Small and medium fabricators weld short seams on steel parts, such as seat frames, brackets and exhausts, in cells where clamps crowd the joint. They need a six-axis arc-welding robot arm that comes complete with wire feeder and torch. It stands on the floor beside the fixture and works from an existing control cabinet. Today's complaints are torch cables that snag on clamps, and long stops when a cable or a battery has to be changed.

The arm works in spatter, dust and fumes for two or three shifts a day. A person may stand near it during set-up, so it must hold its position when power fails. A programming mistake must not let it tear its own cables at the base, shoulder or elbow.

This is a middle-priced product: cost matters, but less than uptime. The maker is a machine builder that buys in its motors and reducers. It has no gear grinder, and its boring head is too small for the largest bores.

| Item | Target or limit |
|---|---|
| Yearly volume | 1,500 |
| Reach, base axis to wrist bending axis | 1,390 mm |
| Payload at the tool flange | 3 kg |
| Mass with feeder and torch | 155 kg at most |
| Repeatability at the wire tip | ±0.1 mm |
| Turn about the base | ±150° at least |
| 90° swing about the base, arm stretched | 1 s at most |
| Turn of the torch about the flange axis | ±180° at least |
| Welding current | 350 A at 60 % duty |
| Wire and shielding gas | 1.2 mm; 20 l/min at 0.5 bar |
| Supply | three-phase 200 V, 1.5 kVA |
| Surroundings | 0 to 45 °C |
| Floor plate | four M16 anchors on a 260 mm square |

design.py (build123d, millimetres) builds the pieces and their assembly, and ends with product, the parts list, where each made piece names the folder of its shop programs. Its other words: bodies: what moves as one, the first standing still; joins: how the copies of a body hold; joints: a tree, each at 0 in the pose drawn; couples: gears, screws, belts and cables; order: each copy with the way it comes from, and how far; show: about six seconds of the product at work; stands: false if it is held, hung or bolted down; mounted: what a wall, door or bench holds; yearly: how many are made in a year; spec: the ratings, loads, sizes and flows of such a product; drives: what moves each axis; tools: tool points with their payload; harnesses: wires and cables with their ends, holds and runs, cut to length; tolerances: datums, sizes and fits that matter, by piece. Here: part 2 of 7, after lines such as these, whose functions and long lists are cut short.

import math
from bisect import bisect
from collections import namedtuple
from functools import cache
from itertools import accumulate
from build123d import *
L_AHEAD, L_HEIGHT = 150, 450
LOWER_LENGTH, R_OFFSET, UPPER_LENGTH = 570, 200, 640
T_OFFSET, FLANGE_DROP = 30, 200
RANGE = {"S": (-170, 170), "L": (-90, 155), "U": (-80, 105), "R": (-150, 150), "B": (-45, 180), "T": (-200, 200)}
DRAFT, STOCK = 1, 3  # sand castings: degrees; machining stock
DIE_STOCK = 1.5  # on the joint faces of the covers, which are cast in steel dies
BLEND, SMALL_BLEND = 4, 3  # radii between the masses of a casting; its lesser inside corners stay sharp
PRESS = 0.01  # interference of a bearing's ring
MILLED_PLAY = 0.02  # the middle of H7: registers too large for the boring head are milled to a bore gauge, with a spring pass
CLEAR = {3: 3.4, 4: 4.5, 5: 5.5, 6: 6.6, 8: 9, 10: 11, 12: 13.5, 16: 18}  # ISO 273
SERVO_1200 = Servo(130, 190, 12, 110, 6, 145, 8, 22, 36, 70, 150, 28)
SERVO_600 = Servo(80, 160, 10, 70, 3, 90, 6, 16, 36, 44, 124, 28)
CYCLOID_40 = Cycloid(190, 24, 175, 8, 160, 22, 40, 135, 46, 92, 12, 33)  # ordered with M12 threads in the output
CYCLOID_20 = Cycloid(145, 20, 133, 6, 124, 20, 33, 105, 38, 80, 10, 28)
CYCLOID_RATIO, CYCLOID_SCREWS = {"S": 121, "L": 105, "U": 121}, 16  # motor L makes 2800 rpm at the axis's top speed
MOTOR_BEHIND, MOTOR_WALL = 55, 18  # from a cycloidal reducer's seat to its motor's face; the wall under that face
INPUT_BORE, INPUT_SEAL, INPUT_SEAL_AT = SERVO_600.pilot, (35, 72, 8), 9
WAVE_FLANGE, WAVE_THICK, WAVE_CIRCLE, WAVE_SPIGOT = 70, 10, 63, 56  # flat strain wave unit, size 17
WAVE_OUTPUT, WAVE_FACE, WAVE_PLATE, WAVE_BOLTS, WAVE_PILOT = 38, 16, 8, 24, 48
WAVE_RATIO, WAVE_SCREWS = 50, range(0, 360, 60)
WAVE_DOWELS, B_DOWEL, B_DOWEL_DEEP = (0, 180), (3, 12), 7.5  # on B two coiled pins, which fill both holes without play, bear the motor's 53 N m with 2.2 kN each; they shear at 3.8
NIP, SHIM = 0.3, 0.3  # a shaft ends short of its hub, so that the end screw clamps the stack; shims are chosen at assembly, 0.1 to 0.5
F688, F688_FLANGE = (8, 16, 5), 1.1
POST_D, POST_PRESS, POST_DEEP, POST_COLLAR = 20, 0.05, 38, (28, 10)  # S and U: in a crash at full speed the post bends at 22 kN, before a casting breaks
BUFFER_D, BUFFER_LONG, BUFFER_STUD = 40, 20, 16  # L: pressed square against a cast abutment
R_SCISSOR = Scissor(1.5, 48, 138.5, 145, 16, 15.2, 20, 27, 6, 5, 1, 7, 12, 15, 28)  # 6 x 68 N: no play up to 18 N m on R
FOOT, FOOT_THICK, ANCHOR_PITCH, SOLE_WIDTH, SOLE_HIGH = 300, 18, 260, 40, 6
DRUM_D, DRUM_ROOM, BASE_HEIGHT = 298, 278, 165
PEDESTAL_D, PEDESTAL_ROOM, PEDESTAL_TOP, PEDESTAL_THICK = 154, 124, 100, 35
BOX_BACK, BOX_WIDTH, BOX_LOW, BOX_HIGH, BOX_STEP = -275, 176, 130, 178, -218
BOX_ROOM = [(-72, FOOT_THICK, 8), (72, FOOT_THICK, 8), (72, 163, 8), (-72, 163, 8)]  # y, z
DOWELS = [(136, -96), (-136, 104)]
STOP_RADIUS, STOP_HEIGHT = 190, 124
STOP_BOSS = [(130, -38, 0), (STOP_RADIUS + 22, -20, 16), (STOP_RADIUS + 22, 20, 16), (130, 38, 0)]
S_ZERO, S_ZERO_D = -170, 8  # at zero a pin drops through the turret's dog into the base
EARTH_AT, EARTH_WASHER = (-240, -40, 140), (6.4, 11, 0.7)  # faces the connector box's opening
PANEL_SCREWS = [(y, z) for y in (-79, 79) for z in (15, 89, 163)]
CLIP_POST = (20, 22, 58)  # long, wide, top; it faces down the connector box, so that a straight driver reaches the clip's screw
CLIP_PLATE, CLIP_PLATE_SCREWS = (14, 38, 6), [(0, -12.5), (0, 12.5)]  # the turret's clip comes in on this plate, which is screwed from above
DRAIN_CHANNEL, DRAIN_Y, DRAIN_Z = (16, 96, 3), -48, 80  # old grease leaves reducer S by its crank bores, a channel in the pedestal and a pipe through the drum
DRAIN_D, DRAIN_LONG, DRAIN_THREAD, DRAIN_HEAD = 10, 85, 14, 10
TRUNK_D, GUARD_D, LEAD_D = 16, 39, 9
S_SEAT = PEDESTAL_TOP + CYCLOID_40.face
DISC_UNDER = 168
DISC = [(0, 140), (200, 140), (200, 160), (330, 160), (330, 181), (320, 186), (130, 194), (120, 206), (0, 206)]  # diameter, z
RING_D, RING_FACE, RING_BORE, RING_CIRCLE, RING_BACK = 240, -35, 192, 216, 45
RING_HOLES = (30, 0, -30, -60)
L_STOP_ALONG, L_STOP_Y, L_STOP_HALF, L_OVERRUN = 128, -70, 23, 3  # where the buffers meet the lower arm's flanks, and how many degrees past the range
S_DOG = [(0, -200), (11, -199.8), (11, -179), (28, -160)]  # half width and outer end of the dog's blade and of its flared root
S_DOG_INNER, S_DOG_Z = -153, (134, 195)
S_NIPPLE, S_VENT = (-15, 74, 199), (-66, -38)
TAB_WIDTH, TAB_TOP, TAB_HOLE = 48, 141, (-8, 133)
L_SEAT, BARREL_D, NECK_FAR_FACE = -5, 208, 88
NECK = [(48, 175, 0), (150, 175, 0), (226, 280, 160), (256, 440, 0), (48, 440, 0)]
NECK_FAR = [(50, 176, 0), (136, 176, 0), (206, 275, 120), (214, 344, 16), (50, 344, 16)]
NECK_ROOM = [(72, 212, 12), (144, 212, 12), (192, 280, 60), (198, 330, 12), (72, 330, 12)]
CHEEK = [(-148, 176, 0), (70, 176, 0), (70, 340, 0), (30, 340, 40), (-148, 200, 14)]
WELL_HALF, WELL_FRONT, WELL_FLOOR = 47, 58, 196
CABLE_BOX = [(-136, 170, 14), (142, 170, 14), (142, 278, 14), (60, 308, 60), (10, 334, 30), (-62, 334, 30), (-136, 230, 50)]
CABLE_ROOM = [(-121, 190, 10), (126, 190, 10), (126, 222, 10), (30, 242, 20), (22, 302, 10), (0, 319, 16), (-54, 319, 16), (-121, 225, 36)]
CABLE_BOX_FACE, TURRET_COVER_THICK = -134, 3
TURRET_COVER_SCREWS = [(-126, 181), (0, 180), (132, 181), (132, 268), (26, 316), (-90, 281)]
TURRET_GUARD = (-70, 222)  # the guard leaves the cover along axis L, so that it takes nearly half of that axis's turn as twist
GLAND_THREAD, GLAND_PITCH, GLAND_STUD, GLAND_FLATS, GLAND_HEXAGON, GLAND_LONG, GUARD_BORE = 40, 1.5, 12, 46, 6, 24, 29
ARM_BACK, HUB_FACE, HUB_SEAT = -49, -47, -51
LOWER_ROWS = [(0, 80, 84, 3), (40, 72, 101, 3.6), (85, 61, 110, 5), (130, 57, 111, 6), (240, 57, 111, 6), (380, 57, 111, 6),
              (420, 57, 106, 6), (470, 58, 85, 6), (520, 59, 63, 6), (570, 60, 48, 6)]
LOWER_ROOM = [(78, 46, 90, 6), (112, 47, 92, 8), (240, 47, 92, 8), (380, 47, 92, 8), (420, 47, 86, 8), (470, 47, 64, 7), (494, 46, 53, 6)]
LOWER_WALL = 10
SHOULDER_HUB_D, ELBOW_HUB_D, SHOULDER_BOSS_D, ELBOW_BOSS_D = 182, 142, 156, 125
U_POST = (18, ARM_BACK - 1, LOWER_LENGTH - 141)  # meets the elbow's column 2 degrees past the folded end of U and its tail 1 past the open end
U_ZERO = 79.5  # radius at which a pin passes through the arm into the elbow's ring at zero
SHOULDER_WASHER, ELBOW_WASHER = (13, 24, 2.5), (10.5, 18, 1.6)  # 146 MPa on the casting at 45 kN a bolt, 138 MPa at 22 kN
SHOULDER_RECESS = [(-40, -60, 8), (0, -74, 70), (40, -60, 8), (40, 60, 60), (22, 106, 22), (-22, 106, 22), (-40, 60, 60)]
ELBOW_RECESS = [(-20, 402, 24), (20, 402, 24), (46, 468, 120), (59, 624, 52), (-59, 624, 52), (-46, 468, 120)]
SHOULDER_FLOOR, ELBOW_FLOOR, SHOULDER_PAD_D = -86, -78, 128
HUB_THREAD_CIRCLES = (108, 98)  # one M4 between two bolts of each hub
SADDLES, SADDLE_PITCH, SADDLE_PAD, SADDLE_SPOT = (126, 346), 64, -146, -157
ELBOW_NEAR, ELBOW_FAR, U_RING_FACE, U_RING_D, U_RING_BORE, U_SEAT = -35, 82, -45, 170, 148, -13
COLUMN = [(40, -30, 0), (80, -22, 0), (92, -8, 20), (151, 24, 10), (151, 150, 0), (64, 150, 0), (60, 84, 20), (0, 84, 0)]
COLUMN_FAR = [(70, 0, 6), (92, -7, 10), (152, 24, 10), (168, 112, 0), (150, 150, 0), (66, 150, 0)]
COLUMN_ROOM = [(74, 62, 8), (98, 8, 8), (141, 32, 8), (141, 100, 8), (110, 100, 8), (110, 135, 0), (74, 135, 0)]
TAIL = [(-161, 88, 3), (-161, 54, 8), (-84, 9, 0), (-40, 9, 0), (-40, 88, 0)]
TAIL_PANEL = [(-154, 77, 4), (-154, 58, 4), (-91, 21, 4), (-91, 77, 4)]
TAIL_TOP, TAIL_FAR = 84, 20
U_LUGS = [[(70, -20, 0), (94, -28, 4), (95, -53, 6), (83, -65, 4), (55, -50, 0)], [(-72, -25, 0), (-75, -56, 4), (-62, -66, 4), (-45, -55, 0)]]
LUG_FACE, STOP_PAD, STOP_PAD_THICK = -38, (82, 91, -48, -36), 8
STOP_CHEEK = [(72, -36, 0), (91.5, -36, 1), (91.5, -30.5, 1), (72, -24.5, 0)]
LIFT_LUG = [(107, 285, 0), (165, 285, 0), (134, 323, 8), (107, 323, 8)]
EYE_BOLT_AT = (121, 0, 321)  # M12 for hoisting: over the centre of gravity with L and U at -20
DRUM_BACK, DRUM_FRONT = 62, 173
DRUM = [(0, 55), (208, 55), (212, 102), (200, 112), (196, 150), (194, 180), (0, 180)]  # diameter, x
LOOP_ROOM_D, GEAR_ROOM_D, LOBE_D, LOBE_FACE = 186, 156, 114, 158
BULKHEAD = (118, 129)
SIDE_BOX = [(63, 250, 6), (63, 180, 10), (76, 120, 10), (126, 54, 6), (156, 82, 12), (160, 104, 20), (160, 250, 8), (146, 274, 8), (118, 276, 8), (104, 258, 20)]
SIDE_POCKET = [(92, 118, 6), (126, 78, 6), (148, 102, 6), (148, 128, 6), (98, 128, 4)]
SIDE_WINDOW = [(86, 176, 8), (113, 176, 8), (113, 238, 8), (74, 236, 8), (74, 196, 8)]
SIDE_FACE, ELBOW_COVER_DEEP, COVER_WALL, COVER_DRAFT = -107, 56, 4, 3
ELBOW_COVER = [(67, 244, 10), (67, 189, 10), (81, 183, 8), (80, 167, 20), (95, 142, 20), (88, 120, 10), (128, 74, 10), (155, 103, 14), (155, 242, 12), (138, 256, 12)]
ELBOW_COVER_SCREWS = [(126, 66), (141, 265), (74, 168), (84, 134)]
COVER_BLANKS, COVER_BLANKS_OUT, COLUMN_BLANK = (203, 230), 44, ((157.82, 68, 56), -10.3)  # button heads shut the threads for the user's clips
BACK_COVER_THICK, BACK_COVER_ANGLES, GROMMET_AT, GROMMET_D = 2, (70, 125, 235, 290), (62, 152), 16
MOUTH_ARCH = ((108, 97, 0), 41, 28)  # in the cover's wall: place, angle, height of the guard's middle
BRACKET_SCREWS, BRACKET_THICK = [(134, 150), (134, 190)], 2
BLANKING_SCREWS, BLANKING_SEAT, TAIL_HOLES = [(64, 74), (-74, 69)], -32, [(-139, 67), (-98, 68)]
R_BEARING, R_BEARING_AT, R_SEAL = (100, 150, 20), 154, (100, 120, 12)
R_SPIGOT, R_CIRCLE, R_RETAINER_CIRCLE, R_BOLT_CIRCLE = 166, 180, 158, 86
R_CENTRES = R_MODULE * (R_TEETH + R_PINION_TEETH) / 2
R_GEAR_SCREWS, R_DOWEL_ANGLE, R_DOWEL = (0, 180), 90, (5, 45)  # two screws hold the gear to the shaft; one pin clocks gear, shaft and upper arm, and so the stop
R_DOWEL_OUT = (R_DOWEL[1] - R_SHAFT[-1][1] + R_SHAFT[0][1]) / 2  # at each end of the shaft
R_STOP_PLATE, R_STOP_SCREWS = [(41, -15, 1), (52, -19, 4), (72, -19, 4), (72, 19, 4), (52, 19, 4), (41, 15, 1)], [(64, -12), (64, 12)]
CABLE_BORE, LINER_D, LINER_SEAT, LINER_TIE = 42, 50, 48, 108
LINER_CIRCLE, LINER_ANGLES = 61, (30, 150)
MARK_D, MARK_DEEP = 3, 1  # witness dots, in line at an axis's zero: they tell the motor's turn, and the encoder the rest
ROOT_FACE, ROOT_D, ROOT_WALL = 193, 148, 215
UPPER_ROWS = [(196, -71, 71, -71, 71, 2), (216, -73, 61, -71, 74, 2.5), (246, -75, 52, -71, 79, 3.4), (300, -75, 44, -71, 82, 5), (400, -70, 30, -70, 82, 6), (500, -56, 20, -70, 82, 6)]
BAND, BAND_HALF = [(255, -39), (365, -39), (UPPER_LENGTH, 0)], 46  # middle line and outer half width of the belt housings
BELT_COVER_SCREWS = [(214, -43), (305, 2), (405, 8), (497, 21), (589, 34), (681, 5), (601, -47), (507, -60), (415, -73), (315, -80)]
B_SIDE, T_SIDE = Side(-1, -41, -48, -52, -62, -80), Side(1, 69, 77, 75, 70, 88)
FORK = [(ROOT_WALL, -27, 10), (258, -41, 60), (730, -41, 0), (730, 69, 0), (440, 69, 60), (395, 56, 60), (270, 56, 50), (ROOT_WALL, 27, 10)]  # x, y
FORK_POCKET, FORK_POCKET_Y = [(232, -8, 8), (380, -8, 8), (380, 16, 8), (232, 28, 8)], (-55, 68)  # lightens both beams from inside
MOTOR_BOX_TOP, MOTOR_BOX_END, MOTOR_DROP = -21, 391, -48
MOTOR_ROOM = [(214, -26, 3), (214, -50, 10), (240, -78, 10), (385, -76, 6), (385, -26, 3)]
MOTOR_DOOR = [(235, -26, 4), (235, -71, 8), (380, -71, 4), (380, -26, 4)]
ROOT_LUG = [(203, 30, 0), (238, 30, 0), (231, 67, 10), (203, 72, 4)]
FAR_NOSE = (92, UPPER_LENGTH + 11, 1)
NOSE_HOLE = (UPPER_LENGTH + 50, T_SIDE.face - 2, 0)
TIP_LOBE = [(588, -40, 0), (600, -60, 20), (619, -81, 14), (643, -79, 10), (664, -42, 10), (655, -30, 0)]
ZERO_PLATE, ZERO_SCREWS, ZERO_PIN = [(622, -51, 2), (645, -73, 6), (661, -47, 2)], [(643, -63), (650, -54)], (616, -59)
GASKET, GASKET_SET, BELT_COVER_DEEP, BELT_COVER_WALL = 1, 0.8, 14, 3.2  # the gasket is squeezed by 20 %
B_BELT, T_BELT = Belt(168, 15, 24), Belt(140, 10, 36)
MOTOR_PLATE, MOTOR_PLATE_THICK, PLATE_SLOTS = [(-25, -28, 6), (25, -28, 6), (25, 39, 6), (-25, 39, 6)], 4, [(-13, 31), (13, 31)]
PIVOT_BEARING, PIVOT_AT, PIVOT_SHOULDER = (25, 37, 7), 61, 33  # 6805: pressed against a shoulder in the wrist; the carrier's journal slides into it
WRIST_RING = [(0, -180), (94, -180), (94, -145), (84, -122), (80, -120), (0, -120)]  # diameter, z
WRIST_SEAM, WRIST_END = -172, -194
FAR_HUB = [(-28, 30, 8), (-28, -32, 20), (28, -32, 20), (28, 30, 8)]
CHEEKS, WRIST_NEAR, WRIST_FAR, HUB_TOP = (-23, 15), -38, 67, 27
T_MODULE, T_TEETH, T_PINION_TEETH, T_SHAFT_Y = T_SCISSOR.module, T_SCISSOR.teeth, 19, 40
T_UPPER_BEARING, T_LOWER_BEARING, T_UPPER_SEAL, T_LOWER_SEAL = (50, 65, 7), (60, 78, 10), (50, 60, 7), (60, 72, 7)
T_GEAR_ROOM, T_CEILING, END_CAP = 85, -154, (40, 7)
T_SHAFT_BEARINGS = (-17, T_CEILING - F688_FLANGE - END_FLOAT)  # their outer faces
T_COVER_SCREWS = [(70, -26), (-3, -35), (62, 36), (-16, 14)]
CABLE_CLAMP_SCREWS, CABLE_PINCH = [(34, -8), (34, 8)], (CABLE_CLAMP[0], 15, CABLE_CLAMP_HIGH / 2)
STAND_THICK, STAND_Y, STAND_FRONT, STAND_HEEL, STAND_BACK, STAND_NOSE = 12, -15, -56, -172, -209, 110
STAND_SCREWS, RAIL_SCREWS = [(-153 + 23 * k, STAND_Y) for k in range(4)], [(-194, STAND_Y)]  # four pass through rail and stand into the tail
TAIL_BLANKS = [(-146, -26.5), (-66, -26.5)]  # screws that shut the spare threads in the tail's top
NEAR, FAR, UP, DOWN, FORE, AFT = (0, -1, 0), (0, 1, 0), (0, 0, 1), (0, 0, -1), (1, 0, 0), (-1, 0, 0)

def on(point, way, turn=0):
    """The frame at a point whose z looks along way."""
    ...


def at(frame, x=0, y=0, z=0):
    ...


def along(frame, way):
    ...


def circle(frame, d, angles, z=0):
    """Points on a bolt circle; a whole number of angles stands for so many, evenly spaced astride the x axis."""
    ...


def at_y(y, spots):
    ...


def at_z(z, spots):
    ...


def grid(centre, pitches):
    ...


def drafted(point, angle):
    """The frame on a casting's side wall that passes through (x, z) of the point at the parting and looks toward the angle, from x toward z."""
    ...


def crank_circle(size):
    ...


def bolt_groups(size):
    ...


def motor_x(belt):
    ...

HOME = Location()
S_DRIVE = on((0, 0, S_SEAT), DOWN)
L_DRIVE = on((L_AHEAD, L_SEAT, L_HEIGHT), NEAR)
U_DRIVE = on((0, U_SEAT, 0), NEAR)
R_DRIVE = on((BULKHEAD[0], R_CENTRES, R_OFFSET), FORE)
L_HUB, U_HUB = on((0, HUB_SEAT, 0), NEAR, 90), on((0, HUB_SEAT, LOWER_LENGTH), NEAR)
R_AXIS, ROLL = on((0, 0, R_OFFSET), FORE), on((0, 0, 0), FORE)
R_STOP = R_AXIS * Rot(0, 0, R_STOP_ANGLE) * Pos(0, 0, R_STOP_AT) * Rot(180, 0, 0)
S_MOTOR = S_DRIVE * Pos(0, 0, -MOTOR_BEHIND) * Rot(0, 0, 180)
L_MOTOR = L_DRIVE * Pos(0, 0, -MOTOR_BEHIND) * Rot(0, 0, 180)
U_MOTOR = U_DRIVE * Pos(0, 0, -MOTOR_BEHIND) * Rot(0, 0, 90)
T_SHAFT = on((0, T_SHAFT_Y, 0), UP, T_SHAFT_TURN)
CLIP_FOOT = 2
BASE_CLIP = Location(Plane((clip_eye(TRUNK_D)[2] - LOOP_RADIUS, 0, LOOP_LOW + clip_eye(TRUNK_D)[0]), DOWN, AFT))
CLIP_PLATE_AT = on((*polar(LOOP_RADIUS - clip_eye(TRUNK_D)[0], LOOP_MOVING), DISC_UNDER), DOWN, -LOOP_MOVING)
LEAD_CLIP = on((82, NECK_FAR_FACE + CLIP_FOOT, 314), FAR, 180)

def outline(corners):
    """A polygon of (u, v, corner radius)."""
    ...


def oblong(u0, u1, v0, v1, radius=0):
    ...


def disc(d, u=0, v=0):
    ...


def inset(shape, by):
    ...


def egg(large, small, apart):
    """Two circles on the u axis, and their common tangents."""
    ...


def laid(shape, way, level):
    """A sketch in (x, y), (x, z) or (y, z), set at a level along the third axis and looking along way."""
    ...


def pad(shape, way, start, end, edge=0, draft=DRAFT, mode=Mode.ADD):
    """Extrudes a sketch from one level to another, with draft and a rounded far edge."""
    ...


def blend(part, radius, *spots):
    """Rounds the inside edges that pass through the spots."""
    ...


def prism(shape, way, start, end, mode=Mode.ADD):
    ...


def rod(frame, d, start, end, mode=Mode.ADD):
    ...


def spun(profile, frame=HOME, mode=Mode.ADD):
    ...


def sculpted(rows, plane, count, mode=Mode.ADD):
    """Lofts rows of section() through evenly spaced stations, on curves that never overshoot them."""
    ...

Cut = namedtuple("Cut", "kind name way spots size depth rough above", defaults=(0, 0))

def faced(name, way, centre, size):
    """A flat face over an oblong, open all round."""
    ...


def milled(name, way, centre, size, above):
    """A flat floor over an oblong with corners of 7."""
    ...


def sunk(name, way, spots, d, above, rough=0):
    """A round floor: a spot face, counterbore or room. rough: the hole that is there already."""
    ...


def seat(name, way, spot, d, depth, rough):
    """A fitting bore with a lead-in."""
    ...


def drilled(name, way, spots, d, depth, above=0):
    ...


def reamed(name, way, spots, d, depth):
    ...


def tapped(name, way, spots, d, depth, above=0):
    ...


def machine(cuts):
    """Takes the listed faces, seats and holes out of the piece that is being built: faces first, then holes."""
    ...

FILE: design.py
def reducer_cuts(drive, size, way):
    """Spigot bore, grease room and threads for a cycloidal reducer's case; in the same set-up the input bore, which pilots motors S and U, and the seal's seat."""
    floor = at(drive, z=MOTOR_WALL - MOTOR_BEHIND)
    return [sunk("grease room", way, [floor], size.spigot - 8, STOCK + 1, 24),
            seat("reducer spigot", way, at(drive), size.spigot + MILLED_PLAY, MOTOR_BEHIND - MOTOR_WALL, size.spigot - 10),
            seat("input bore", way, floor, INPUT_BORE, MOTOR_WALL + STOCK + 1, 24),
            seat("input seal", way, floor, INPUT_SEAL[1], MOTOR_WALL - INPUT_SEAL_AT, INPUT_BORE - 1),
            tapped("reducer case", way, circle(drive, size.circle, CYCLOID_SCREWS), size.screw, 18)]


def motor_cuts(motor, size, way, face, ports):
    """Face, threads and grease ports for a main motor."""
    return [sunk("motor face", way, [at(motor)], face, STOCK + 1, INPUT_BORE - 2),
            tapped("motor screws", way, circle(motor, size.circle, 4), size.screw, MOTOR_WALL + 3),
            tapped("grease ports", way, ports, 6, MOTOR_WALL + 3)]


def casting(body, core, cuts):
    """A cast body, less its core, as machined."""
    with BuildPart() as piece:
        add(body)
        add(core, mode=Mode.SUBTRACT)
        machine(cuts)
    return piece.part


# ---- Base
BASE_BOLTS = circle(S_DRIVE, CYCLOID_40.bolt_circle, bolt_groups(CYCLOID_40), CYCLOID_40.face + PEDESTAL_THICK)
ANCHORS = grid((0, 0), (ANCHOR_PITCH, ANCHOR_PITCH))
BASE_CUTS = [
    *[faced("sole", DOWN, (side * ANCHOR_PITCH / 2, 0, 0), (SOLE_WIDTH + 10, FOOT + 4)) for side in (-1, 1)],
    sunk("bolt seats", DOWN, BASE_BOLTS, 22, STOCK + 1),
    drilled("anchor holes", DOWN, at_z(0, ANCHORS), CLEAR[16], FOOT_THICK + 1),
    reamed("dowel holes", DOWN, at_z(0, DOWELS), 12, FOOT_THICK + 1),
    sunk("pedestal top", UP, [(0, 0, PEDESTAL_TOP + 4)], PEDESTAL_D + 6, STOCK + 1, 110),
    seat("reducer register", UP, (0, 0, PEDESTAL_TOP + 4), CYCLOID_40.output + MILLED_PLAY, 4, 0),
    drilled("reducer bolts", UP, [(x, y, PEDESTAL_TOP) for x, y, _ in BASE_BOLTS], CLEAR[12], PEDESTAL_THICK + 1),
    milled("drain channel", UP, (0, DRAIN_Y + (DRAIN_CHANNEL[1] - DRAIN_CHANNEL[0]) / 2, PEDESTAL_TOP - DRAIN_CHANNEL[2]), DRAIN_CHANNEL[:2], DRAIN_CHANNEL[2]),
    drilled("drain", UP, [(0, DRAIN_Y, PEDESTAL_TOP)], 8, PEDESTAL_TOP - DRAIN_Z + 4),
    sunk("stop post seat", UP, [(STOP_RADIUS, 0, STOP_HEIGHT)], POST_COLLAR[0] + 2, STOCK + 1),
    seat("stop post", UP, (STOP_RADIUS, 0, STOP_HEIGHT), POST_D, POST_DEEP + 1, 0),
    reamed("zeroing pin", UP, [(S_ZERO, 0, BOX_LOW)], S_ZERO_D, 4),
    sunk("earth lug seat", AFT, [EARTH_AT], 24, STOCK + 1),  # masked from the paint
    tapped("earth screw", AFT, [EARTH_AT], 6, 12),
    faced("connector plate face", AFT, (BOX_BACK, 0, 88), (190, 190)),
    tapped("connector plate", AFT, [(BOX_BACK, y, z) for y, z in PANEL_SCREWS], 5, 15)]
S_DRAIN, DRAIN_MOUTH = on((0, -DRUM_D / 2, DRAIN_Z), NEAR), (0, -PEDESTAL_D / 2, DRAIN_Z)
BASE_JIG = [drilled("way for the drain pipe", NEAR, [at(S_DRAIN)], CLEAR[DRAIN_D], (DRUM_D - DRUM_ROOM) / 2 + 2), tapped("drain pipe", NEAR, [DRAIN_MOUTH], DRAIN_D, DRAIN_THREAD + 2),
            drilled("drain", NEAR, [DRAIN_MOUTH], 7, PEDESTAL_D / 2 + DRAIN_Y + 1), tapped("harness clip", AFT, [at(BASE_CLIP, z=-CLIP_FOOT)], 6, 12)]


@cache
def base_body():
    with BuildPart() as body:
        pad(oblong(-FOOT / 2, FOOT / 2, -FOOT / 2, FOOT / 2, 18), UP, SOLE_HIGH, FOOT_THICK, 2)
        for side in (-1, 1):
            edge, inner = side * FOOT / 2, side * (FOOT / 2 - SOLE_WIDTH)
            pad(outline([(inner, -edge, 0), (edge, -edge, 18), (edge, edge, 18), (inner, edge, 0)]), DOWN, SOLE_HIGH, -STOCK)
        pad(disc(DRUM_D), UP, SOLE_HIGH, BASE_HEIGHT, 2)
        pad(oblong(BOX_BACK + 10, -90, 3 - BOX_WIDTH / 2, BOX_WIDTH / 2 - 3, 12), UP, SOLE_HIGH, BOX_LOW, 8)
        pad(oblong(BOX_BACK - 22, BOX_STEP, -BOX_WIDTH / 2 - 3, BOX_WIDTH / 2 + 3, 12), UP, SOLE_HIGH, BOX_HIGH, 6)
        pad(outline(STOP_BOSS), UP, SOLE_HIGH, STOP_HEIGHT + STOCK)
        blend(body, BLEND, *[(side * (FOOT / 2 - SOLE_WIDTH), 0, SOLE_HIGH) for side in (1, -1)], *circle(HOME, DRUM_D, (-45, 45), FOOT_THICK), (BOX_STEP - 2, 0, BOX_LOW))
    return body.part


@cache
def base_core():
    top, post = PEDESTAL_TOP + STOCK, at(BASE_CLIP, z=-CLIP_FOOT)[0]
    with BuildPart() as core:
        spun([(0, top), (120, top), (128, top + 4), (PEDESTAL_D - 4, top + 4), (PEDESTAL_D, FOOT_THICK), (DRUM_ROOM, FOOT_THICK), (DRUM_ROOM, 200), (0, 200)])
        fillet(core.edges().group_by(Axis.Z)[0], 4)
        prism(oblong(-72, 72, FOOT_THICK, BOX_LOW - 9, 8), AFT, -100, BOX_STEP - 14)
        prism(outline(BOX_ROOM), AFT, BOX_STEP - 12, BOX_BACK - STOCK)
        prism(disc(22, *EARTH_AT[1:]), AFT, BOX_STEP - 12, EARTH_AT[0] - 2, Mode.SUBTRACT)
        pad(oblong(post, post + CLIP_POST[0], -CLIP_POST[1] / 2, CLIP_POST[1] / 2, 3), UP, SOLE_HIGH, CLIP_POST[2], 2, 0, Mode.SUBTRACT)
        prism(oblong(-110, 110, SOLE_HIGH, 200), AFT, BOX_BACK - STOCK, BOX_BACK - 50)
        pad(disc(PEDESTAL_ROOM), UP, -40, PEDESTAL_TOP - PEDESTAL_THICK - 2, 3, 0)
    return core.part


def make_base():
    return casting(base_body(), base_core(), BASE_CUTS + BASE_JIG)


# ---- Turret
RING = on((L_AHEAD, RING_FACE, L_HEIGHT), NEAR)
S_GREASE = drafted(S_NIPPLE, 90)
L_PORTS, U_PORTS = circle(L_MOTOR, 146, (90, 180)), circle(U_MOTOR, 102, (180, 270))
L_ENDS = [(RANGE["L"][0] - L_OVERRUN, -1), (RANGE["L"][1] + L_OVERRUN, 1)]


def abutment_point(angle, side, shift=0):
    """A point of the seat under the buffer that the lower arm meets at this angle."""
    return at(Pos(L_AHEAD, L_STOP_Y, L_HEIGHT) * Rot(0, angle, 0), side * (LOWER_ROWS[3][1] + BUFFER_LONG - 1), 0, L_STOP_ALONG + shift)


L_BUFFERS = [drafted(abutment_point(angle, side), 90 + 90 * side - angle) for angle, side in L_ENDS]
L_SEATS = [[(*abutment_point(angle, side, way * side * (L_STOP_HALF + 2))[::2], 3) for way in (-1, 1)] for angle, side in L_ENDS]
ABUTMENT = [*L_SEATS[0], (79, 338, 40), *L_SEATS[1], (110, 262, 0), (2, 310, 0)]
TURRET_JIG = [*[tapped("buffer", along(place, UP), [at(place)], 8, BUFFER_STUD + 2) for place in L_BUFFERS],
              tapped("grease port", along(S_GREASE, UP), [at(S_GREASE)], 6, 18), tapped("vent", UP, [(*S_VENT, WELL_FLOOR)], 6, 16)]
TURRET_CUTS = [
    sunk("reducer S face", DOWN, [at(S_DRIVE)], 210, STOCK + 1, 144),
    *reducer_cuts(S_DRIVE, CYCLOID_40, DOWN),
    Cut("back", "motor S face", UP, [at(S_MOTOR)], 114, 0, SERVO_600.pilot, 5),
    tapped("motor S screws", DOWN, circle(S_MOTOR, SERVO_600.circle, 4, MOTOR_WALL), 6, MOTOR_WALL + 3),
    reamed("zeroing pin", DOWN, [(S_ZERO, 0, S_DOG_Z[0])], S_ZERO_D, S_DOG_Z[1] - S_DOG_Z[0] + 1),
    drilled("clip plate", DOWN, [at(CLIP_PLATE_AT, *spot) for spot in CLIP_PLATE_SCREWS], CLEAR[5], WELL_FLOOR - DISC_UNDER + 1),
    drilled("room for the clip's screw", DOWN, [at(CLIP_PLATE_AT)], CLEAR[6], 2),
    sunk("shoulder flange", NEAR, [at(RING)], RING_D + 6, STOCK + 1, 180),
    milled("tab", NEAR, at(RING, y=TAB_TOP - 12), (TAB_WIDTH + 12, 40), STOCK + 1),
    sunk("reducer L face", NEAR, [at(L_DRIVE)], RING_BORE, L_SEAT - RING_FACE, 144),
    *reducer_cuts(L_DRIVE, CYCLOID_40, NEAR),
    Cut("back", "motor L pilot", FAR, [at(L_MOTOR, z=SERVO_1200.pilot_high + 0.5)], SERVO_1200.pilot + MILLED_PLAY, 0, INPUT_BORE, 8),
    tapped("optional stops", NEAR, circle(RING, RING_CIRCLE, RING_HOLES), 10, 18),
    tapped("zeroing gauge", NEAR, circle(RING, RING_CIRCLE, (90,)) + [at(RING, *TAB_HOLE)], 6, 12),
    faced("cable box face", NEAR, (3, CABLE_BOX_FACE, 250), (290, 176)),
    tapped("cover screws", NEAR, at_y(CABLE_BOX_FACE, TURRET_COVER_SCREWS), 5, 14),
    tapped("clip for the leads of L", FAR, [at(LEAD_CLIP, z=-CLIP_FOOT)], 6, 15),
    *motor_cuts(L_MOTOR, SERVO_1200, FAR, 176, L_PORTS)]


@cache
def stop_dog():
    """Hangs from the disc and meets the post of axis S."""
    def across(y, outer):
        lean = abs(y) * math.tan(math.radians(1.5 * DRAFT))
        return laid(oblong(outer, S_DOG_INNER - lean, S_DOG_Z[0] + lean, S_DOG_Z[1] - lean), FAR, y)

    with BuildPart(mode=Mode.PRIVATE) as dog:
        for side in (-1, 1):
            for rows in (S_DOG[:2], S_DOG[2:]):
                loft([across(side * half, outer) for half, outer in rows], ruled=True)
    return dog.part


@cache
def turret_body():
    with BuildPart() as body:
        spun(DISC)
        split(bisect_by=Plane.XZ.offset(STOCK - CABLE_BOX_FACE), keep=Keep.BOTTOM)
        with BuildSketch(mode=Mode.PRIVATE) as flange:
            add(disc(RING_D + 1, L_AHEAD, L_HEIGHT))
            add(oblong(L_AHEAD - TAB_WIDTH / 2, L_AHEAD + TAB_WIDTH / 2, L_HEIGHT, L_HEIGHT + TAB_TOP, 4))
            add(oblong(0, RING_BACK, 300, 600), mode=Mode.SUBTRACT)  # lets motor S pass
        pad(flange.face(), NEAR, 0, RING_FACE - STOCK)
        pad(disc(BARREL_D, L_AHEAD, L_HEIGHT), FAR, 0, L_SEAT + MOTOR_BEHIND + STOCK, 10)
        pad(outline(NECK), NEAR, 0, RING_FACE + 3, 8)
        pad(outline(NECK), FAR, 0, 44, 8)
        pad(outline(NECK_FAR), FAR, 0, NECK_FAR_FACE, 12)
        pad(outline(CHEEK), FAR, 0, 62, 6)
        pad(inset(outline(CABLE_BOX), -1), NEAR, 0, CABLE_BOX_FACE - STOCK)
        blend(body, BLEND, (-100, 0, 160), (146, 44, 347), (51, 62, 260), (-136, -43, 187), (142, -32, 228))  # under the disc; barrel, cheek and cable box
        add(stop_dog())
        for way in (NEAR, FAR):  # the dog's root in the disc
            pad(oblong(S_DOG_INNER - 5, -125, DISC_UNDER + 2, S_DOG_Z[1] - 1), way, 0, (S_DOG[-1][0] - 1) * way[1])
        pad(outline(ABUTMENT), NEAR, 0, L_STOP_Y - L_STOP_HALF)
        pad(oblong(S_NIPPLE[0] - 11, S_NIPPLE[0] + 11, 180, S_NIPPLE[2], 4), FAR, 0, S_NIPPLE[1] + 10, 2)
    return body.part


def reducer_room(size, mouth, depth):
    """Core for a reducer's two steps and the input bore, with their prints."""
    return [(0, -MOTOR_BEHIND - 30), (30, -MOTOR_BEHIND - 30), (30, STOCK + MOTOR_WALL - MOTOR_BEHIND), (size.spigot - 2 * STOCK, STOCK + MOTOR_WALL - MOTOR_BEHIND),
            (size.spigot - 2 * STOCK, STOCK), (mouth - 2 * STOCK, STOCK), (mouth - 2 * STOCK, depth), (0, depth)]


@cache
def turret_core():
    with BuildPart() as core:
        prism(oblong(-200, WELL_FRONT, -WELL_HALF, WELL_HALF, 8), UP, WELL_FLOOR, 346)
        rod(HOME, 120, WELL_FLOOR, S_SEAT + MOTOR_BEHIND + STOCK, Mode.SUBTRACT)
        spun(reducer_room(CYCLOID_40, 208, 30), S_DRIVE)
        spun([(198, 116), (332, 116), (332, DISC_UNDER), (200, DISC_UNDER), (198, DISC_UNDER - 2)])
        add(stop_dog(), mode=Mode.SUBTRACT)
        prism(oblong(-16, RING_BACK, -WELL_HALF, WELL_HALF), UP, 340, 380)  # the abutment lets motor S pass
        spun(reducer_room(CYCLOID_40, RING_BORE, 60), L_DRIVE)
        pad(outline(CABLE_ROOM), FAR, CABLE_BOX_FACE - 30, -WELL_HALF - 9, 5, 0)
        prism(oblong(-104, -50, 214, 262, 16), FAR, -70, -40)  # window for the motors' leads
        prism(outline([(-118, -62, 12), (-70, -122, 12), (-36, -104, 12), (-84, -58, 10)]), UP, 160, 200)  # way up from the base
        pad(outline(NECK_ROOM), FAR, -20, 76, 8, 0)
        pad(oblong(74, 106, 246, 280, 10), NEAR, -10, -104, 6, 0)  # under the abutment
        prism(disc(64, 128, 276), FAR, 70, 120)
    return core.part


def make_turret():
    return casting(turret_body(), turret_core(), TURRET_CUTS + TURRET_JIG)


def turret_cover_blank():
    return pierced(inset(outline(CABLE_BOX), 1), (CLEAR[5], TURRET_COVER_SCREWS), (GLAND_THREAD + 0.5, [TURRET_GUARD]))


def make_turret_cover():
    return plate(turret_cover_blank(), TURRET_COVER_THICK)


def scalloped(shape, spots, radius, blend):
    """An outline that steps aside round screws on its edge."""
    with BuildSketch(mode=Mode.PRIVATE) as sketch:
        add(shape)
        with Locations(*spots):
            Circle(radius, mode=Mode.SUBTRACT)
        rim = shape.outer_wire()
        fillet([v for v in sketch.vertices() if rim.distance_to(v) < 1e-4 and any(abs(math.dist((v.X, v.Y), s) - radius) < 1e-4 for s in spots)], blend)
    return sketch.face()


# ---- Lower arm
L_BOLTS = circle(L_HUB, CYCLOID_40.bolt_circle, bolt_groups(CYCLOID_40), HUB_SEAT - SHOULDER_FLOOR)
U_BOLTS = circle(U_HUB, CYCLOID_20.bolt_circle, bolt_groups(CYCLOID_20), HUB_SEAT - ELBOW_FLOOR)
HUB_THREADS = [*circle(L_HUB, HUB_THREAD_CIRCLES[0], [180 - CYCLOID_40.spread / 2], HUB_SEAT - SHOULDER_FLOOR + 2),
               *circle(U_HUB, HUB_THREAD_CIRCLES[1], [-CYCLOID_20.spread / 2], HUB_SEAT - ELBOW_FLOOR + 2)]
SADDLE_SCREWS = [(side * SADDLE_PITCH / 2, SADDLE_SPOT, z) for z in SADDLES for side in (-1, 1)]
DRAINS = [(crank_circle(CYCLOID_40) / 2 - 2, SHOULDER_FLOOR, 0), (0, ELBOW_FLOOR, LOWER_LENGTH + crank_circle(CYCLOID_20) / 2)]  # old grease leaves here, after it has passed through the reducer
LOWER_ARM_CUTS = [
    sunk("shoulder hub face", FAR, [(0, HUB_FACE, 0)], SHOULDER_HUB_D + 6, STOCK + 1, 110),
    sunk("elbow hub face", FAR, [(0, HUB_FACE, LOWER_LENGTH)], ELBOW_HUB_D + 6, STOCK + 1, 80),
    seat("reducer L register", FAR, (0, HUB_FACE, 0), CYCLOID_40.output + MILLED_PLAY, HUB_FACE - HUB_SEAT, 0),
    seat("reducer U register", FAR, (0, HUB_FACE, LOWER_LENGTH), CYCLOID_20.output + MILLED_PLAY, HUB_FACE - HUB_SEAT, 0),
    drilled("shoulder bolts", FAR, [(x, HUB_SEAT, z) for x, _, z in L_BOLTS], CLEAR[12], HUB_SEAT - SHOULDER_FLOOR + 3),
    drilled("elbow bolts", FAR, [(x, HUB_SEAT, z) for x, _, z in U_BOLTS], CLEAR[10], HUB_SEAT - ELBOW_FLOOR + 3),
    sunk("stop post seat", FAR, [U_POST], POST_COLLAR[0] + 2, STOCK),
    sunk("shoulder bolt seats", NEAR, L_BOLTS, SHOULDER_WASHER[1] + 1, STOCK + 1),
    sunk("elbow bolt seats", NEAR, U_BOLTS, 19, STOCK + 1),
    *[sunk("drain screw seat", NEAR, [spot], 17, STOCK + 1) for spot in DRAINS],
    *[drilled("drain", FAR, [(x, HUB_SEAT, z)], 5, HUB_SEAT - y + 1) for x, y, z in DRAINS],
    sunk("saddle screw seats", NEAR, SADDLE_SCREWS, 13, STOCK + 1),
    drilled("saddle screws", NEAR, SADDLE_SCREWS, CLEAR[6], SADDLE_PAD - SADDLE_SPOT + 1)]
LOWER_ARM_JIG = [reamed("stop post", FAR, [U_POST], POST_D, POST_DEEP + 3), reamed("zeroing pin", FAR, [(0, ARM_BACK, LOWER_LENGTH - U_ZERO)], 4, LOWER_WALL + 1),
                 tapped("drain screws", NEAR, DRAINS, 6, 10), tapped("hub threads", NEAR, HUB_THREADS, 4, 8)]


@cache
def lower_arm_body():
    def domed(row, way):
        z, half, deep, n = row
        return [(z + way * half * math.sqrt(1 - f * f), half * f, deep * f, n) for f in (0.12, 0.3, 0.5, 0.7, 0.87, 0.97)]

    rows = [*domed(LOWER_ROWS[0], -1), *LOWER_ROWS, *domed(LOWER_ROWS[-1], 1)[::-1]]
    with BuildPart() as body:
        sculpted([(z, -half, half, 0, deep, n) for z, half, deep, n in rows], Plane((0, ARM_BACK, 0), UP, NEAR), 44)
        for d, z, size in ((SHOULDER_HUB_D, 0, CYCLOID_40), (ELBOW_HUB_D, LOWER_LENGTH, CYCLOID_20)):
            pad(disc(d, 0, z), NEAR, ARM_BACK, ARM_BACK - 14, 2)
            pad(disc(d, 0, z), FAR, ARM_BACK, HUB_FACE + STOCK)
            pad(disc(size.output - 10, 0, z), NEAR, HUB_FACE + STOCK, HUB_SEAT + 2.5, draft=20, mode=Mode.SUBTRACT)
        pad(disc(SHOULDER_BOSS_D), NEAR, ARM_BACK, SHOULDER_FLOOR - 19, 3)
        pad(disc(ELBOW_BOSS_D, 0, LOWER_LENGTH), NEAR, ARM_BACK, ELBOW_FLOOR - 13, 4)
    return body.part


@cache
def lower_arm_core():
    with BuildPart() as core:
        sculpted([(z, -half, half, 0, deep, n) for z, half, deep, n in LOWER_ROOM], Plane((0, ARM_BACK - LOWER_WALL, 0), UP, NEAR), 20)
        for z in SADDLES:  # pads under saddle and bracket
            prism(oblong(-50, 50, z - 10, z + 10), NEAR, SADDLE_PAD, -170, Mode.SUBTRACT)
        pad(outline(SHOULDER_RECESS), FAR, -190, SHOULDER_FLOOR - 2, 3, 0)
        prism(((inset(outline(SHOULDER_RECESS), 0.5) & oblong(-50, 50, -90, 0)) - disc(SHOULDER_PAD_D)).face(), FAR, SHOULDER_FLOOR - 6, SHOULDER_FLOOR + 1)  # gutter round the bolts' pad
        pad(outline(ELBOW_RECESS), FAR, -190, ELBOW_FLOOR - 2, 3, 0)
        pad(oblong(-15, 15, LOWER_LENGTH - 50, LOWER_LENGTH, 3), NEAR, ELBOW_FLOOR, ELBOW_FLOOR - 5, 1, mode=Mode.SUBTRACT)
        pad(disc(32, 0, LOWER_LENGTH), NEAR, ELBOW_FLOOR, ELBOW_FLOOR - 8, 2, mode=Mode.SUBTRACT)
        pad(oblong(-22, 22, 452, 482, 4), NEAR, ARM_BACK - 5, ARM_BACK - 22, 2, mode=Mode.SUBTRACT)
        pad(disc(2 * POST_D + 2, *U_POST[::2]), NEAR, ARM_BACK - 5, U_POST[1] - POST_DEEP - 2, 3, mode=Mode.SUBTRACT)  # boss round the post
    return core.part


def make_lower_arm():
    return casting(lower_arm_body(), lower_arm_core(), LOWER_ARM_CUTS + LOWER_ARM_JIG)

# ---- Elbow housing
BACK_COVER_SCREWS = circle(R_AXIS, 197, BACK_COVER_ANGLES, DRUM_BACK) + circle(R_AXIS * Pos(R_CENTRES, 0, 0), 104, (-35, 35), DRUM_BACK)
R_ANGLES = range(0, 360, 45)
R_PORT, R_VENT = circle(R_DRIVE, 2 * R_SCISSOR.setting, (0, 42), LOBE_FACE - BULKHEAD[0])  # the scissor wheel's setting pin goes in and out by the vent
ELBOW_CUTS = [
    sunk("ring face", NEAR, [(0, U_RING_FACE, 0)], U_RING_D + 6, STOCK + 1, 130),
    sunk("reducer U face", NEAR, [at(U_DRIVE)], U_RING_BORE, U_SEAT - U_RING_FACE, 108),
    *reducer_cuts(U_DRIVE, CYCLOID_20, NEAR),
    reamed("zeroing pin", NEAR, [(0, U_RING_FACE, -U_ZERO)], 4, 8),
    faced("side cover face", NEAR, (112, SIDE_FACE, 165), (110, 230)),
    tapped("side cover", NEAR, at_y(SIDE_FACE, ELBOW_COVER_SCREWS), 5, 14),
    tapped("harness bracket", NEAR, at_y(SIDE_FACE, BRACKET_SCREWS), 4, 12),
    sunk("blanking screw seats", NEAR, at_y(BLANKING_SEAT, BLANKING_SCREWS), 17, 7),
    tapped("blanking screws", NEAR, at_y(BLANKING_SEAT, BLANKING_SCREWS), 6, 14),
    tapped("user threads", NEAR, at_y(ELBOW_NEAR + 4, TAIL_HOLES), 5, 14),
    *motor_cuts(U_MOTOR, SERVO_600, FAR, 120, U_PORTS),
    faced("bearing housing face", FORE, at(R_AXIS, z=DRUM_FRONT), (204, 204)),
    seat("bearing housing", FORE, at(R_AXIS, z=DRUM_FRONT), R_SPIGOT, 30, 150),
    seat("bulkhead seal", FORE, at(R_AXIS, z=BULKHEAD[1]), R_SEAL[1], R_SEAL[2], 100),
    tapped("bearing housing", FORE, circle(R_AXIS, R_CIRCLE, R_ANGLES, DRUM_FRONT), 6, 17),
    tapped("grease port and vent", FORE, [R_PORT, R_VENT], 6, 11),
    faced("back cover face", AFT, at(R_AXIS, 24, 0, DRUM_BACK), (270, 216)),
    sunk("reducer R face", AFT, [at(R_DRIVE)], WAVE_FLANGE + 1, 6, 40),
    seat("reducer R spigot", AFT, at(R_DRIVE), WAVE_SPIGOT, 13, 40),
    tapped("reducer R", AFT, circle(R_DRIVE, WAVE_CIRCLE, WAVE_SCREWS), 3, 13),
    sunk("stop plate seat", AFT, [at(R_STOP, 57)], 52, STOCK),
    tapped("stop plate", AFT, [at(R_STOP, *spot) for spot in R_STOP_SCREWS], 6, 9.5),
    tapped("back cover", AFT, BACK_COVER_SCREWS, 4, 15),
    milled("feeder pad", UP, (-107, -8, TAIL_TOP), (120, 70), 6),
    sunk("eye bolt seat", UP, [EYE_BOLT_AT], 32, STOCK),
    tapped("eye bolt", UP, [EYE_BOLT_AT], 12, 23),
    tapped("feeder stand", UP, at_z(TAIL_TOP, STAND_SCREWS), 6, 17),
    tapped("spare threads", UP, at_z(TAIL_TOP, TAIL_BLANKS), 6, 10)]
COLUMN_THREAD = drafted(*COLUMN_BLANK)
ELBOW_JIG = [tapped("user thread", along(COLUMN_THREAD, UP), [at(COLUMN_THREAD)], 5, 9)]


@cache
def elbow_body():
    with BuildPart() as body:
        spun(DRUM, R_AXIS)
        pad(Pos(0, R_OFFSET) * egg(190, LOBE_D, R_CENTRES), FORE, DRUM[0][1], LOBE_FACE, 8, 0)  # round drive R
        pad(outline(COLUMN), NEAR, 0, ELBOW_NEAR, 5)
        pad(outline(COLUMN), FAR, 0, 30, 5)
        pad(outline(COLUMN_FAR), FAR, 0, ELBOW_FAR, 4)
        pad(outline(TAIL), NEAR, 0, ELBOW_NEAR, 2)
        pad(outline(TAIL), FAR, 0, TAIL_FAR, 2)
        pad(outline(TAIL_PANEL), FAR, ELBOW_NEAR, ELBOW_NEAR + 4, 2, 5, Mode.SUBTRACT)
        pad(disc(U_RING_D), NEAR, 0, U_RING_FACE - STOCK)
        pad(disc(U_RING_D), FAR, 0, U_SEAT + MOTOR_BEHIND + STOCK, 12)
        pad(inset(outline(SIDE_BOX), -0.8), NEAR, 0, SIDE_FACE - STOCK)
        for lug, near, far in ((U_LUGS[0], LUG_FACE, 10), (U_LUGS[1], LUG_FACE, 10), (LIFT_LUG, -24, 24)):
            pad(outline(lug), NEAR, 0, near, 2)
            pad(outline(lug), FAR, 0, far, 2)
        for spot in BLANKING_SCREWS:
            pad(disc(24, *spot), NEAR, 0, ELBOW_NEAR - 3)
        blend(body, SMALL_BLEND, (70, ELBOW_NEAR, 47), (-70, TAIL_FAR, 47), (158, 92, 233), (71, -91, 148), (68, 56, 112))  # ring, lobe, side box and column
        pad(outline(STOP_CHEEK), NEAR, LUG_FACE, U_RING_FACE + 0.5)
    return body.part


@cache
def elbow_core():
    with BuildPart() as core:
        pad(Pos(0, R_OFFSET) * egg(LOOP_ROOM_D, LOBE_D - 20, R_CENTRES), FORE, DRUM_BACK - STOCK, BULKHEAD[0] - 5, 4, 0)
        prism(Pos(0, R_OFFSET) * egg(216, LOBE_D + 10, R_CENTRES), AFT, DRUM_BACK - STOCK, 25)
        rod(R_AXIS, R_SEAL[0] + 8, 100, 140)
        rod(R_DRIVE, WAVE_SPIGOT - 8, -15, 20)
        pad(Pos(0, R_OFFSET) * egg(GEAR_ROOM_D, 86, R_CENTRES), FORE, BULKHEAD[1], 151, 3, 0)
        rod(R_AXIS, R_SPIGOT - 2 * STOCK, 146, 180)
        rod(R_AXIS, 210, DRUM_FRONT + STOCK, 210)
        prism(outline(SIDE_WINDOW), NEAR, -60, SIDE_FACE - 30)
        pad(outline(COLUMN_ROOM), FAR, ELBOW_NEAR + 9, ELBOW_FAR - 9, 4, 0)
        pad(outline(SIDE_POCKET), FAR, SIDE_FACE - 30, -72, 3, 0)
        pad(outline(TAIL_PANEL), NEAR, TAIL_FAR + 30, STAND_Y + STAND_THICK / 2, 2, 0)
        spun(reducer_room(CYCLOID_20, U_RING_BORE, 60), U_DRIVE)
    return core.part


def make_elbow_housing():
    return casting(elbow_body(), elbow_core(), ELBOW_CUTS + ELBOW_JIG)


ELBOW_COVER_CUTS = [faced("joint face", DOWN, (112, 166, 0), (102, 226)),
                    drilled("screw holes", DOWN, at_z(0, ELBOW_COVER_SCREWS), CLEAR[5], COVER_WALL + 1.5),
                    sunk("screw seats", UP, at_z(COVER_WALL, ELBOW_COVER_SCREWS), 10, 2)]
COVER_THREADS = [Pos(ELBOW_COVER[0][0], v) * Rot(0, COVER_DRAFT, 0) * on((0, 0, COVER_BLANKS_OUT), AFT) for v in COVER_BLANKS]
ELBOW_COVER_JIG = [tapped("user threads", along(COVER_THREADS[0], UP), [at(place) for place in COVER_THREADS], 4, COVER_WALL + 2)]


@cache
def elbow_cover_body():
    with BuildPart() as body:
        pad(inset(outline(SIDE_BOX), 1), UP, -DIE_STOCK, COVER_WALL + 1, draft=COVER_DRAFT)
        pad(outline(ELBOW_COVER), UP, 0, ELBOW_COVER_DEEP, 7, COVER_DRAFT)
    return body.part


def elbow_cover_core():
    """The hollow, and the arch through which the harness guard leaves it."""
    (place, angle, high), half = MOUTH_ARCH, GUARD_D / 2 + 2.5
    arch = outline([(-half - 1, -DIE_STOCK, 0), (half + 1, -DIE_STOCK, 0), (half - 0.5, high + half, half - 1), (0.5 - half, high + half, half - 1)])
    with BuildPart() as core:
        pad(inset(outline(ELBOW_COVER), COVER_WALL), UP, -DIE_STOCK, ELBOW_COVER_DEEP - COVER_WALL, 3, COVER_DRAFT)
        extrude(on(place, UP, angle) * laid(arch, FORE, 0), 14, both=True)
    return core.part


def make_elbow_cover():
    return casting(elbow_cover_body(), elbow_cover_core(), ELBOW_COVER_CUTS + ELBOW_COVER_JIG)


# ---- Upper arm
@cache
def band(half):
    """The outline of a belt room, so far to each side of its middle line."""
    with BuildSketch(mode=Mode.PRIVATE) as sketch:
        with BuildLine():
            FilletPolyline(*BAND, radius=300)
            offset(amount=half)
        make_face()
    return sketch.face()


@cache
def belt_room():
    return scalloped(band(BAND_HALF - 5), BELT_COVER_SCREWS, 5.5, 4)


def plate_screws(side, belt):
    return [(motor_x(belt) + u, side.motor, MOTOR_DROP + v) for u, v in PLATE_SLOTS]


def beam_cuts(side, belt):
    way, pivot = (0, side.sign, 0), (UPPER_LENGTH, side.seat, 0)
    return [faced("cover face", way, (448, side.face, -20), (490, 140)),
            tapped("cover screws", way, at_y(side.face, BELT_COVER_SCREWS), 4, 10),
            milled("motor pad", way, (round(motor_x(belt)) + 1, side.motor, MOTOR_DROP + 5.5), (56, 70), 9),
            tapped("motor plate", way, plate_screws(side, belt), 4, 10),
            sunk("pivot face", way, [pivot], WAVE_FLANGE + 1, abs(side.face - side.seat), 0),
            seat("pivot bore", way, pivot, WAVE_SPIGOT, abs(side.seat - side.inner) + 1, 0),
            tapped("pivot screws", way, circle(on(pivot, way), WAVE_CIRCLE, WAVE_SCREWS), 3, 7.5)]


UPPER_ARM_CUTS = [
    *beam_cuts(B_SIDE, B_BELT),
    tapped("zero plate", NEAR, at_y(B_SIDE.seat, ZERO_SCREWS), 4, 13),
    reamed("zeroing pin", NEAR, at_y(B_SIDE.seat, [ZERO_PIN]), 4, 12),
    drilled("zero mark of R", NEAR, [(ROOT_FACE + 3.5, -ROOT_D / 2, 0)], MARK_D, MARK_DEEP),
    *beam_cuts(T_SIDE, T_BELT),
    drilled("hole in the nose", FAR, [NOSE_HOLE], CLEAR[3], NOSE_HOLE[1] - T_SIDE.inner + 1),
    faced("root face", AFT, (ROOT_FACE, 0, 0), (ROOT_D + 6, ROOT_D + 6)),
    seat("shaft register", AFT, (ROOT_FACE, 0, 0), R_BEARING[0] + 0.03, 3, 30),
    seat("liner", AFT, (ROOT_FACE + 3, 0, 0), LINER_SEAT, 16, 30),
    sunk("cable bore", AFT, [(ROOT_WALL + 1, 0, 0)], CABLE_BORE - 1, 5, 30),
    sunk("way for the motors' leads", AFT, [(ROOT_WALL + 2, 0, -32)], 18, 21),
    tapped("liner screws", AFT, circle(ROLL, LINER_CIRCLE, LINER_ANGLES, ROOT_FACE + 3), 4, 9),
    drilled("dowel hole", AFT, circle(ROLL, R_BOLT_CIRCLE, [R_DOWEL_ANGLE], ROOT_FACE + 3), CLEAR[R_DOWEL[0]], R_DOWEL_OUT + 1.5),
    tapped("shaft bolts", AFT, circle(ROLL, R_BOLT_CIRCLE, 8, ROOT_FACE + 3), 5, 12)]


@cache
def upper_arm_body():
    with BuildPart() as body:
        sculpted([(x, low, high, -far, -near, n) for x, low, high, near, far, n in UPPER_ROWS], Plane.XZ, 20)
        rod(ROLL, ROOT_D, ROOT_FACE - STOCK, ROOT_FACE + 7)
        for side in (B_SIDE, T_SIDE):
            pad(band(BAND_HALF + 1.5), (0, side.sign, 0), 0, side.face + 2 * side.sign)
        pad(outline(ROOT_LUG), FAR, 0, 64, 2)
        pad(disc(*FAR_NOSE), FAR, 0, T_SIDE.face - 2, 2)
        pad(outline(TIP_LOBE), NEAR, 0, B_SIDE.seat, 2)
    return body.part


@cache
def upper_arm_core():
    with BuildPart() as core:
        prism(outline(FORK), UP, -120, 110)
        prism(oblong(180, MOTOR_BOX_END, -140, MOTOR_BOX_TOP, 8), FAR, -60, 90, Mode.SUBTRACT)
        prism(outline(MOTOR_ROOM), FAR, -54, 62)
        prism(outline(MOTOR_DOOR), FAR, -110, 118)
        prism(outline(FORK_POCKET), FAR, *FORK_POCKET_Y)
        rod(ROLL, CABLE_BORE - 8, 180, ROOT_WALL + 2)
        rod(ROLL, ROOT_D + 12, 160, ROOT_FACE - STOCK)
        for side in (B_SIDE, T_SIDE):
            with BuildPart():
                prism(belt_room(), (0, side.sign, 0), side.floor, side.face + 30 * side.sign)
                if side is B_SIDE:  # pads for the motor plate and the reducer
                    pad(oblong(190, MOTOR_BOX_END, -100, 20), NEAR, side.inner, side.motor - 2, draft=2, mode=Mode.SUBTRACT)
                    pad(disc(100, UPPER_LENGTH), NEAR, side.inner, side.seat - 2, draft=2, mode=Mode.SUBTRACT)
    return core.part


def make_upper_arm():
    return casting(upper_arm_body(), upper_arm_core(), UPPER_ARM_CUTS)


@cache
def belt_cover_body(sign):
    with BuildPart() as body:
        pad(band(BAND_HALF), UP, -DIE_STOCK, 3, draft=2)
        pad(scalloped(band(BAND_HALF - 2), BELT_COVER_SCREWS, 6.5, 6), UP, 0, BELT_COVER_DEEP, 2.5, 5)
        if sign > 0:
            mirror(about=Plane.XZ, mode=Mode.REPLACE)
    return body.part


def belt_cover_core(sign):
    room = scalloped(band(BAND_HALF - 2 - BELT_COVER_WALL), BELT_COVER_SCREWS, 6.5 + BELT_COVER_WALL, 3)
    with BuildPart() as core:
        pad(room, UP, -DIE_STOCK, BELT_COVER_DEEP - BELT_COVER_WALL, 0, 5)
    return core.part.mirror(Plane.XZ) if sign > 0 else core.part


def belt_cover_cuts(sign):
    return [faced("joint face", DOWN, (448, 20 * sign, 0), (484, 138)),
            drilled("screw holes", DOWN, [(x, -sign * z, 0) for x, z in BELT_COVER_SCREWS], CLEAR[4], 3.5)]


def make_belt_cover_b():
    return casting(belt_cover_body(B_SIDE.sign), belt_cover_core(B_SIDE.sign), belt_cover_cuts(B_SIDE.sign))


def make_belt_cover_t():
    return casting(belt_cover_body(T_SIDE.sign), belt_cover_core(T_SIDE.sign), belt_cover_cuts(T_SIDE.sign))


# ---- Wrist
T_AXIS = Pos(T_OFFSET, 0, 0)
T_PORT = (58, -26, -116)
T_VENT = (-4, 46, WRIST_END + 6)
BEVEL_FLOOR = T_SHAFT_BEARINGS[0] - F688_FLANGE
BEVEL_PORT, BEVEL_VENT = drafted((FAR_HUB[2][0], T_SHAFT_Y, -8), 0), on((FAR_HUB[0][0] + 1.5, T_SHAFT_Y, 12), AFT)  # grease crosses the bevel wheel from one to the other
B_OUTPUT = on((0, WRIST_NEAR + 2, 0), NEAR)
CABLE_CLAMP_AT = T_AXIS * Pos(0, 0, WRIST_RING[-1][1])
WRIST_CUTS = [
    faced("ring face", DOWN, (28, 8, WRIST_SEAM), (112, 116)),
    seat("gear room", DOWN, at(T_AXIS, z=WRIST_SEAM), T_GEAR_ROOM, T_CEILING - WRIST_SEAM, 34),
    seat("upper bearing", DOWN, at(T_AXIS, z=T_CEILING), T_UPPER_BEARING[1] - PRESS, 18 + SHIM, 34),
    seat("upper seal", DOWN, at(T_AXIS, z=T_CEILING + 18 + SHIM), T_UPPER_SEAL[1], 9 - SHIM, 34),
    sunk("cable bore", DOWN, [at(T_AXIS, z=-119)], 52, 8, 34),
    sunk("pinion room", DOWN, [at(T_SHAFT, z=T_CEILING)], 24, T_CEILING - WRIST_SEAM),
    drilled("shaft way", DOWN, [at(T_SHAFT, z=T_CEILING)], 13, 70),
    seat("lower shaft bearing", DOWN, at(T_SHAFT, z=T_CEILING), F688[1] + PRESS, 5, 13),  # this ring slides as the body warms
    faced("hub top", UP, (0, 41, HUB_TOP), (62, 60)),
    seat("bevel room", UP, at(T_SHAFT, z=HUB_TOP), END_CAP[0], HUB_TOP - BEVEL_FLOOR, 0),
    drilled("shaft way", UP, [at(T_SHAFT, z=BEVEL_FLOOR)], 13, 70),
    seat("upper shaft bearing", UP, at(T_SHAFT, z=BEVEL_FLOOR), F688[1] - PRESS, 5, 13),
    sunk("output face", NEAR, [(0, WRIST_NEAR, 0)], 58, STOCK + 1),
    seat("output register", NEAR, (0, WRIST_NEAR, 0), WAVE_OUTPUT, 2, 0),
    tapped("output screws", NEAR, circle(B_OUTPUT, WAVE_BOLTS, 6), 4, 15),
    reamed("output dowels", NEAR, circle(B_OUTPUT, WAVE_BOLTS, WAVE_DOWELS), B_DOWEL[0], B_DOWEL_DEEP),
    reamed("zeroing pin", NEAR, [(ZERO_PIN[0] - UPPER_LENGTH, WRIST_NEAR + 3, ZERO_PIN[1])], 4, 8),
    faced("pivot face", FAR, (0, WRIST_FAR, 0), (62, 68)),
    seat("pivot bearing", FAR, (0, WRIST_FAR, 0), PIVOT_BEARING[1] - 2 * PRESS, WRIST_FAR - PIVOT_AT, 0),
    sunk("way for the bevel pinion", FAR, [(0, PIVOT_AT - 10, 0)], PIVOT_SHOULDER, 10),
    sunk("vent screw seat", AFT, [at(BEVEL_VENT)], 12, 2),
    tapped("bevel room's vent", AFT, [at(BEVEL_VENT)], 6, 9),
    tapped("ring cover", DOWN, at_z(WRIST_SEAM, T_COVER_SCREWS), 4, 10)]
WRIST_JIG = [drilled("grease way", UP, [T_PORT], 5, 40), tapped("grease port", UP, [T_PORT], 6, 10),
             tapped("bevel room's port", along(BEVEL_PORT, UP), [at(BEVEL_PORT)], 6, 9.5),
             tapped("cable clamp", UP, [at(CABLE_CLAMP_AT, *spot) for spot in CABLE_CLAMP_SCREWS], 4, 8)]


def ring_lug(x, y):
    """The boss of a cover screw, run back to the parting."""
    return Pos(x, 0) * Rot(0, 0, math.copysign(90, y)) * egg(12.5, 11, abs(y))
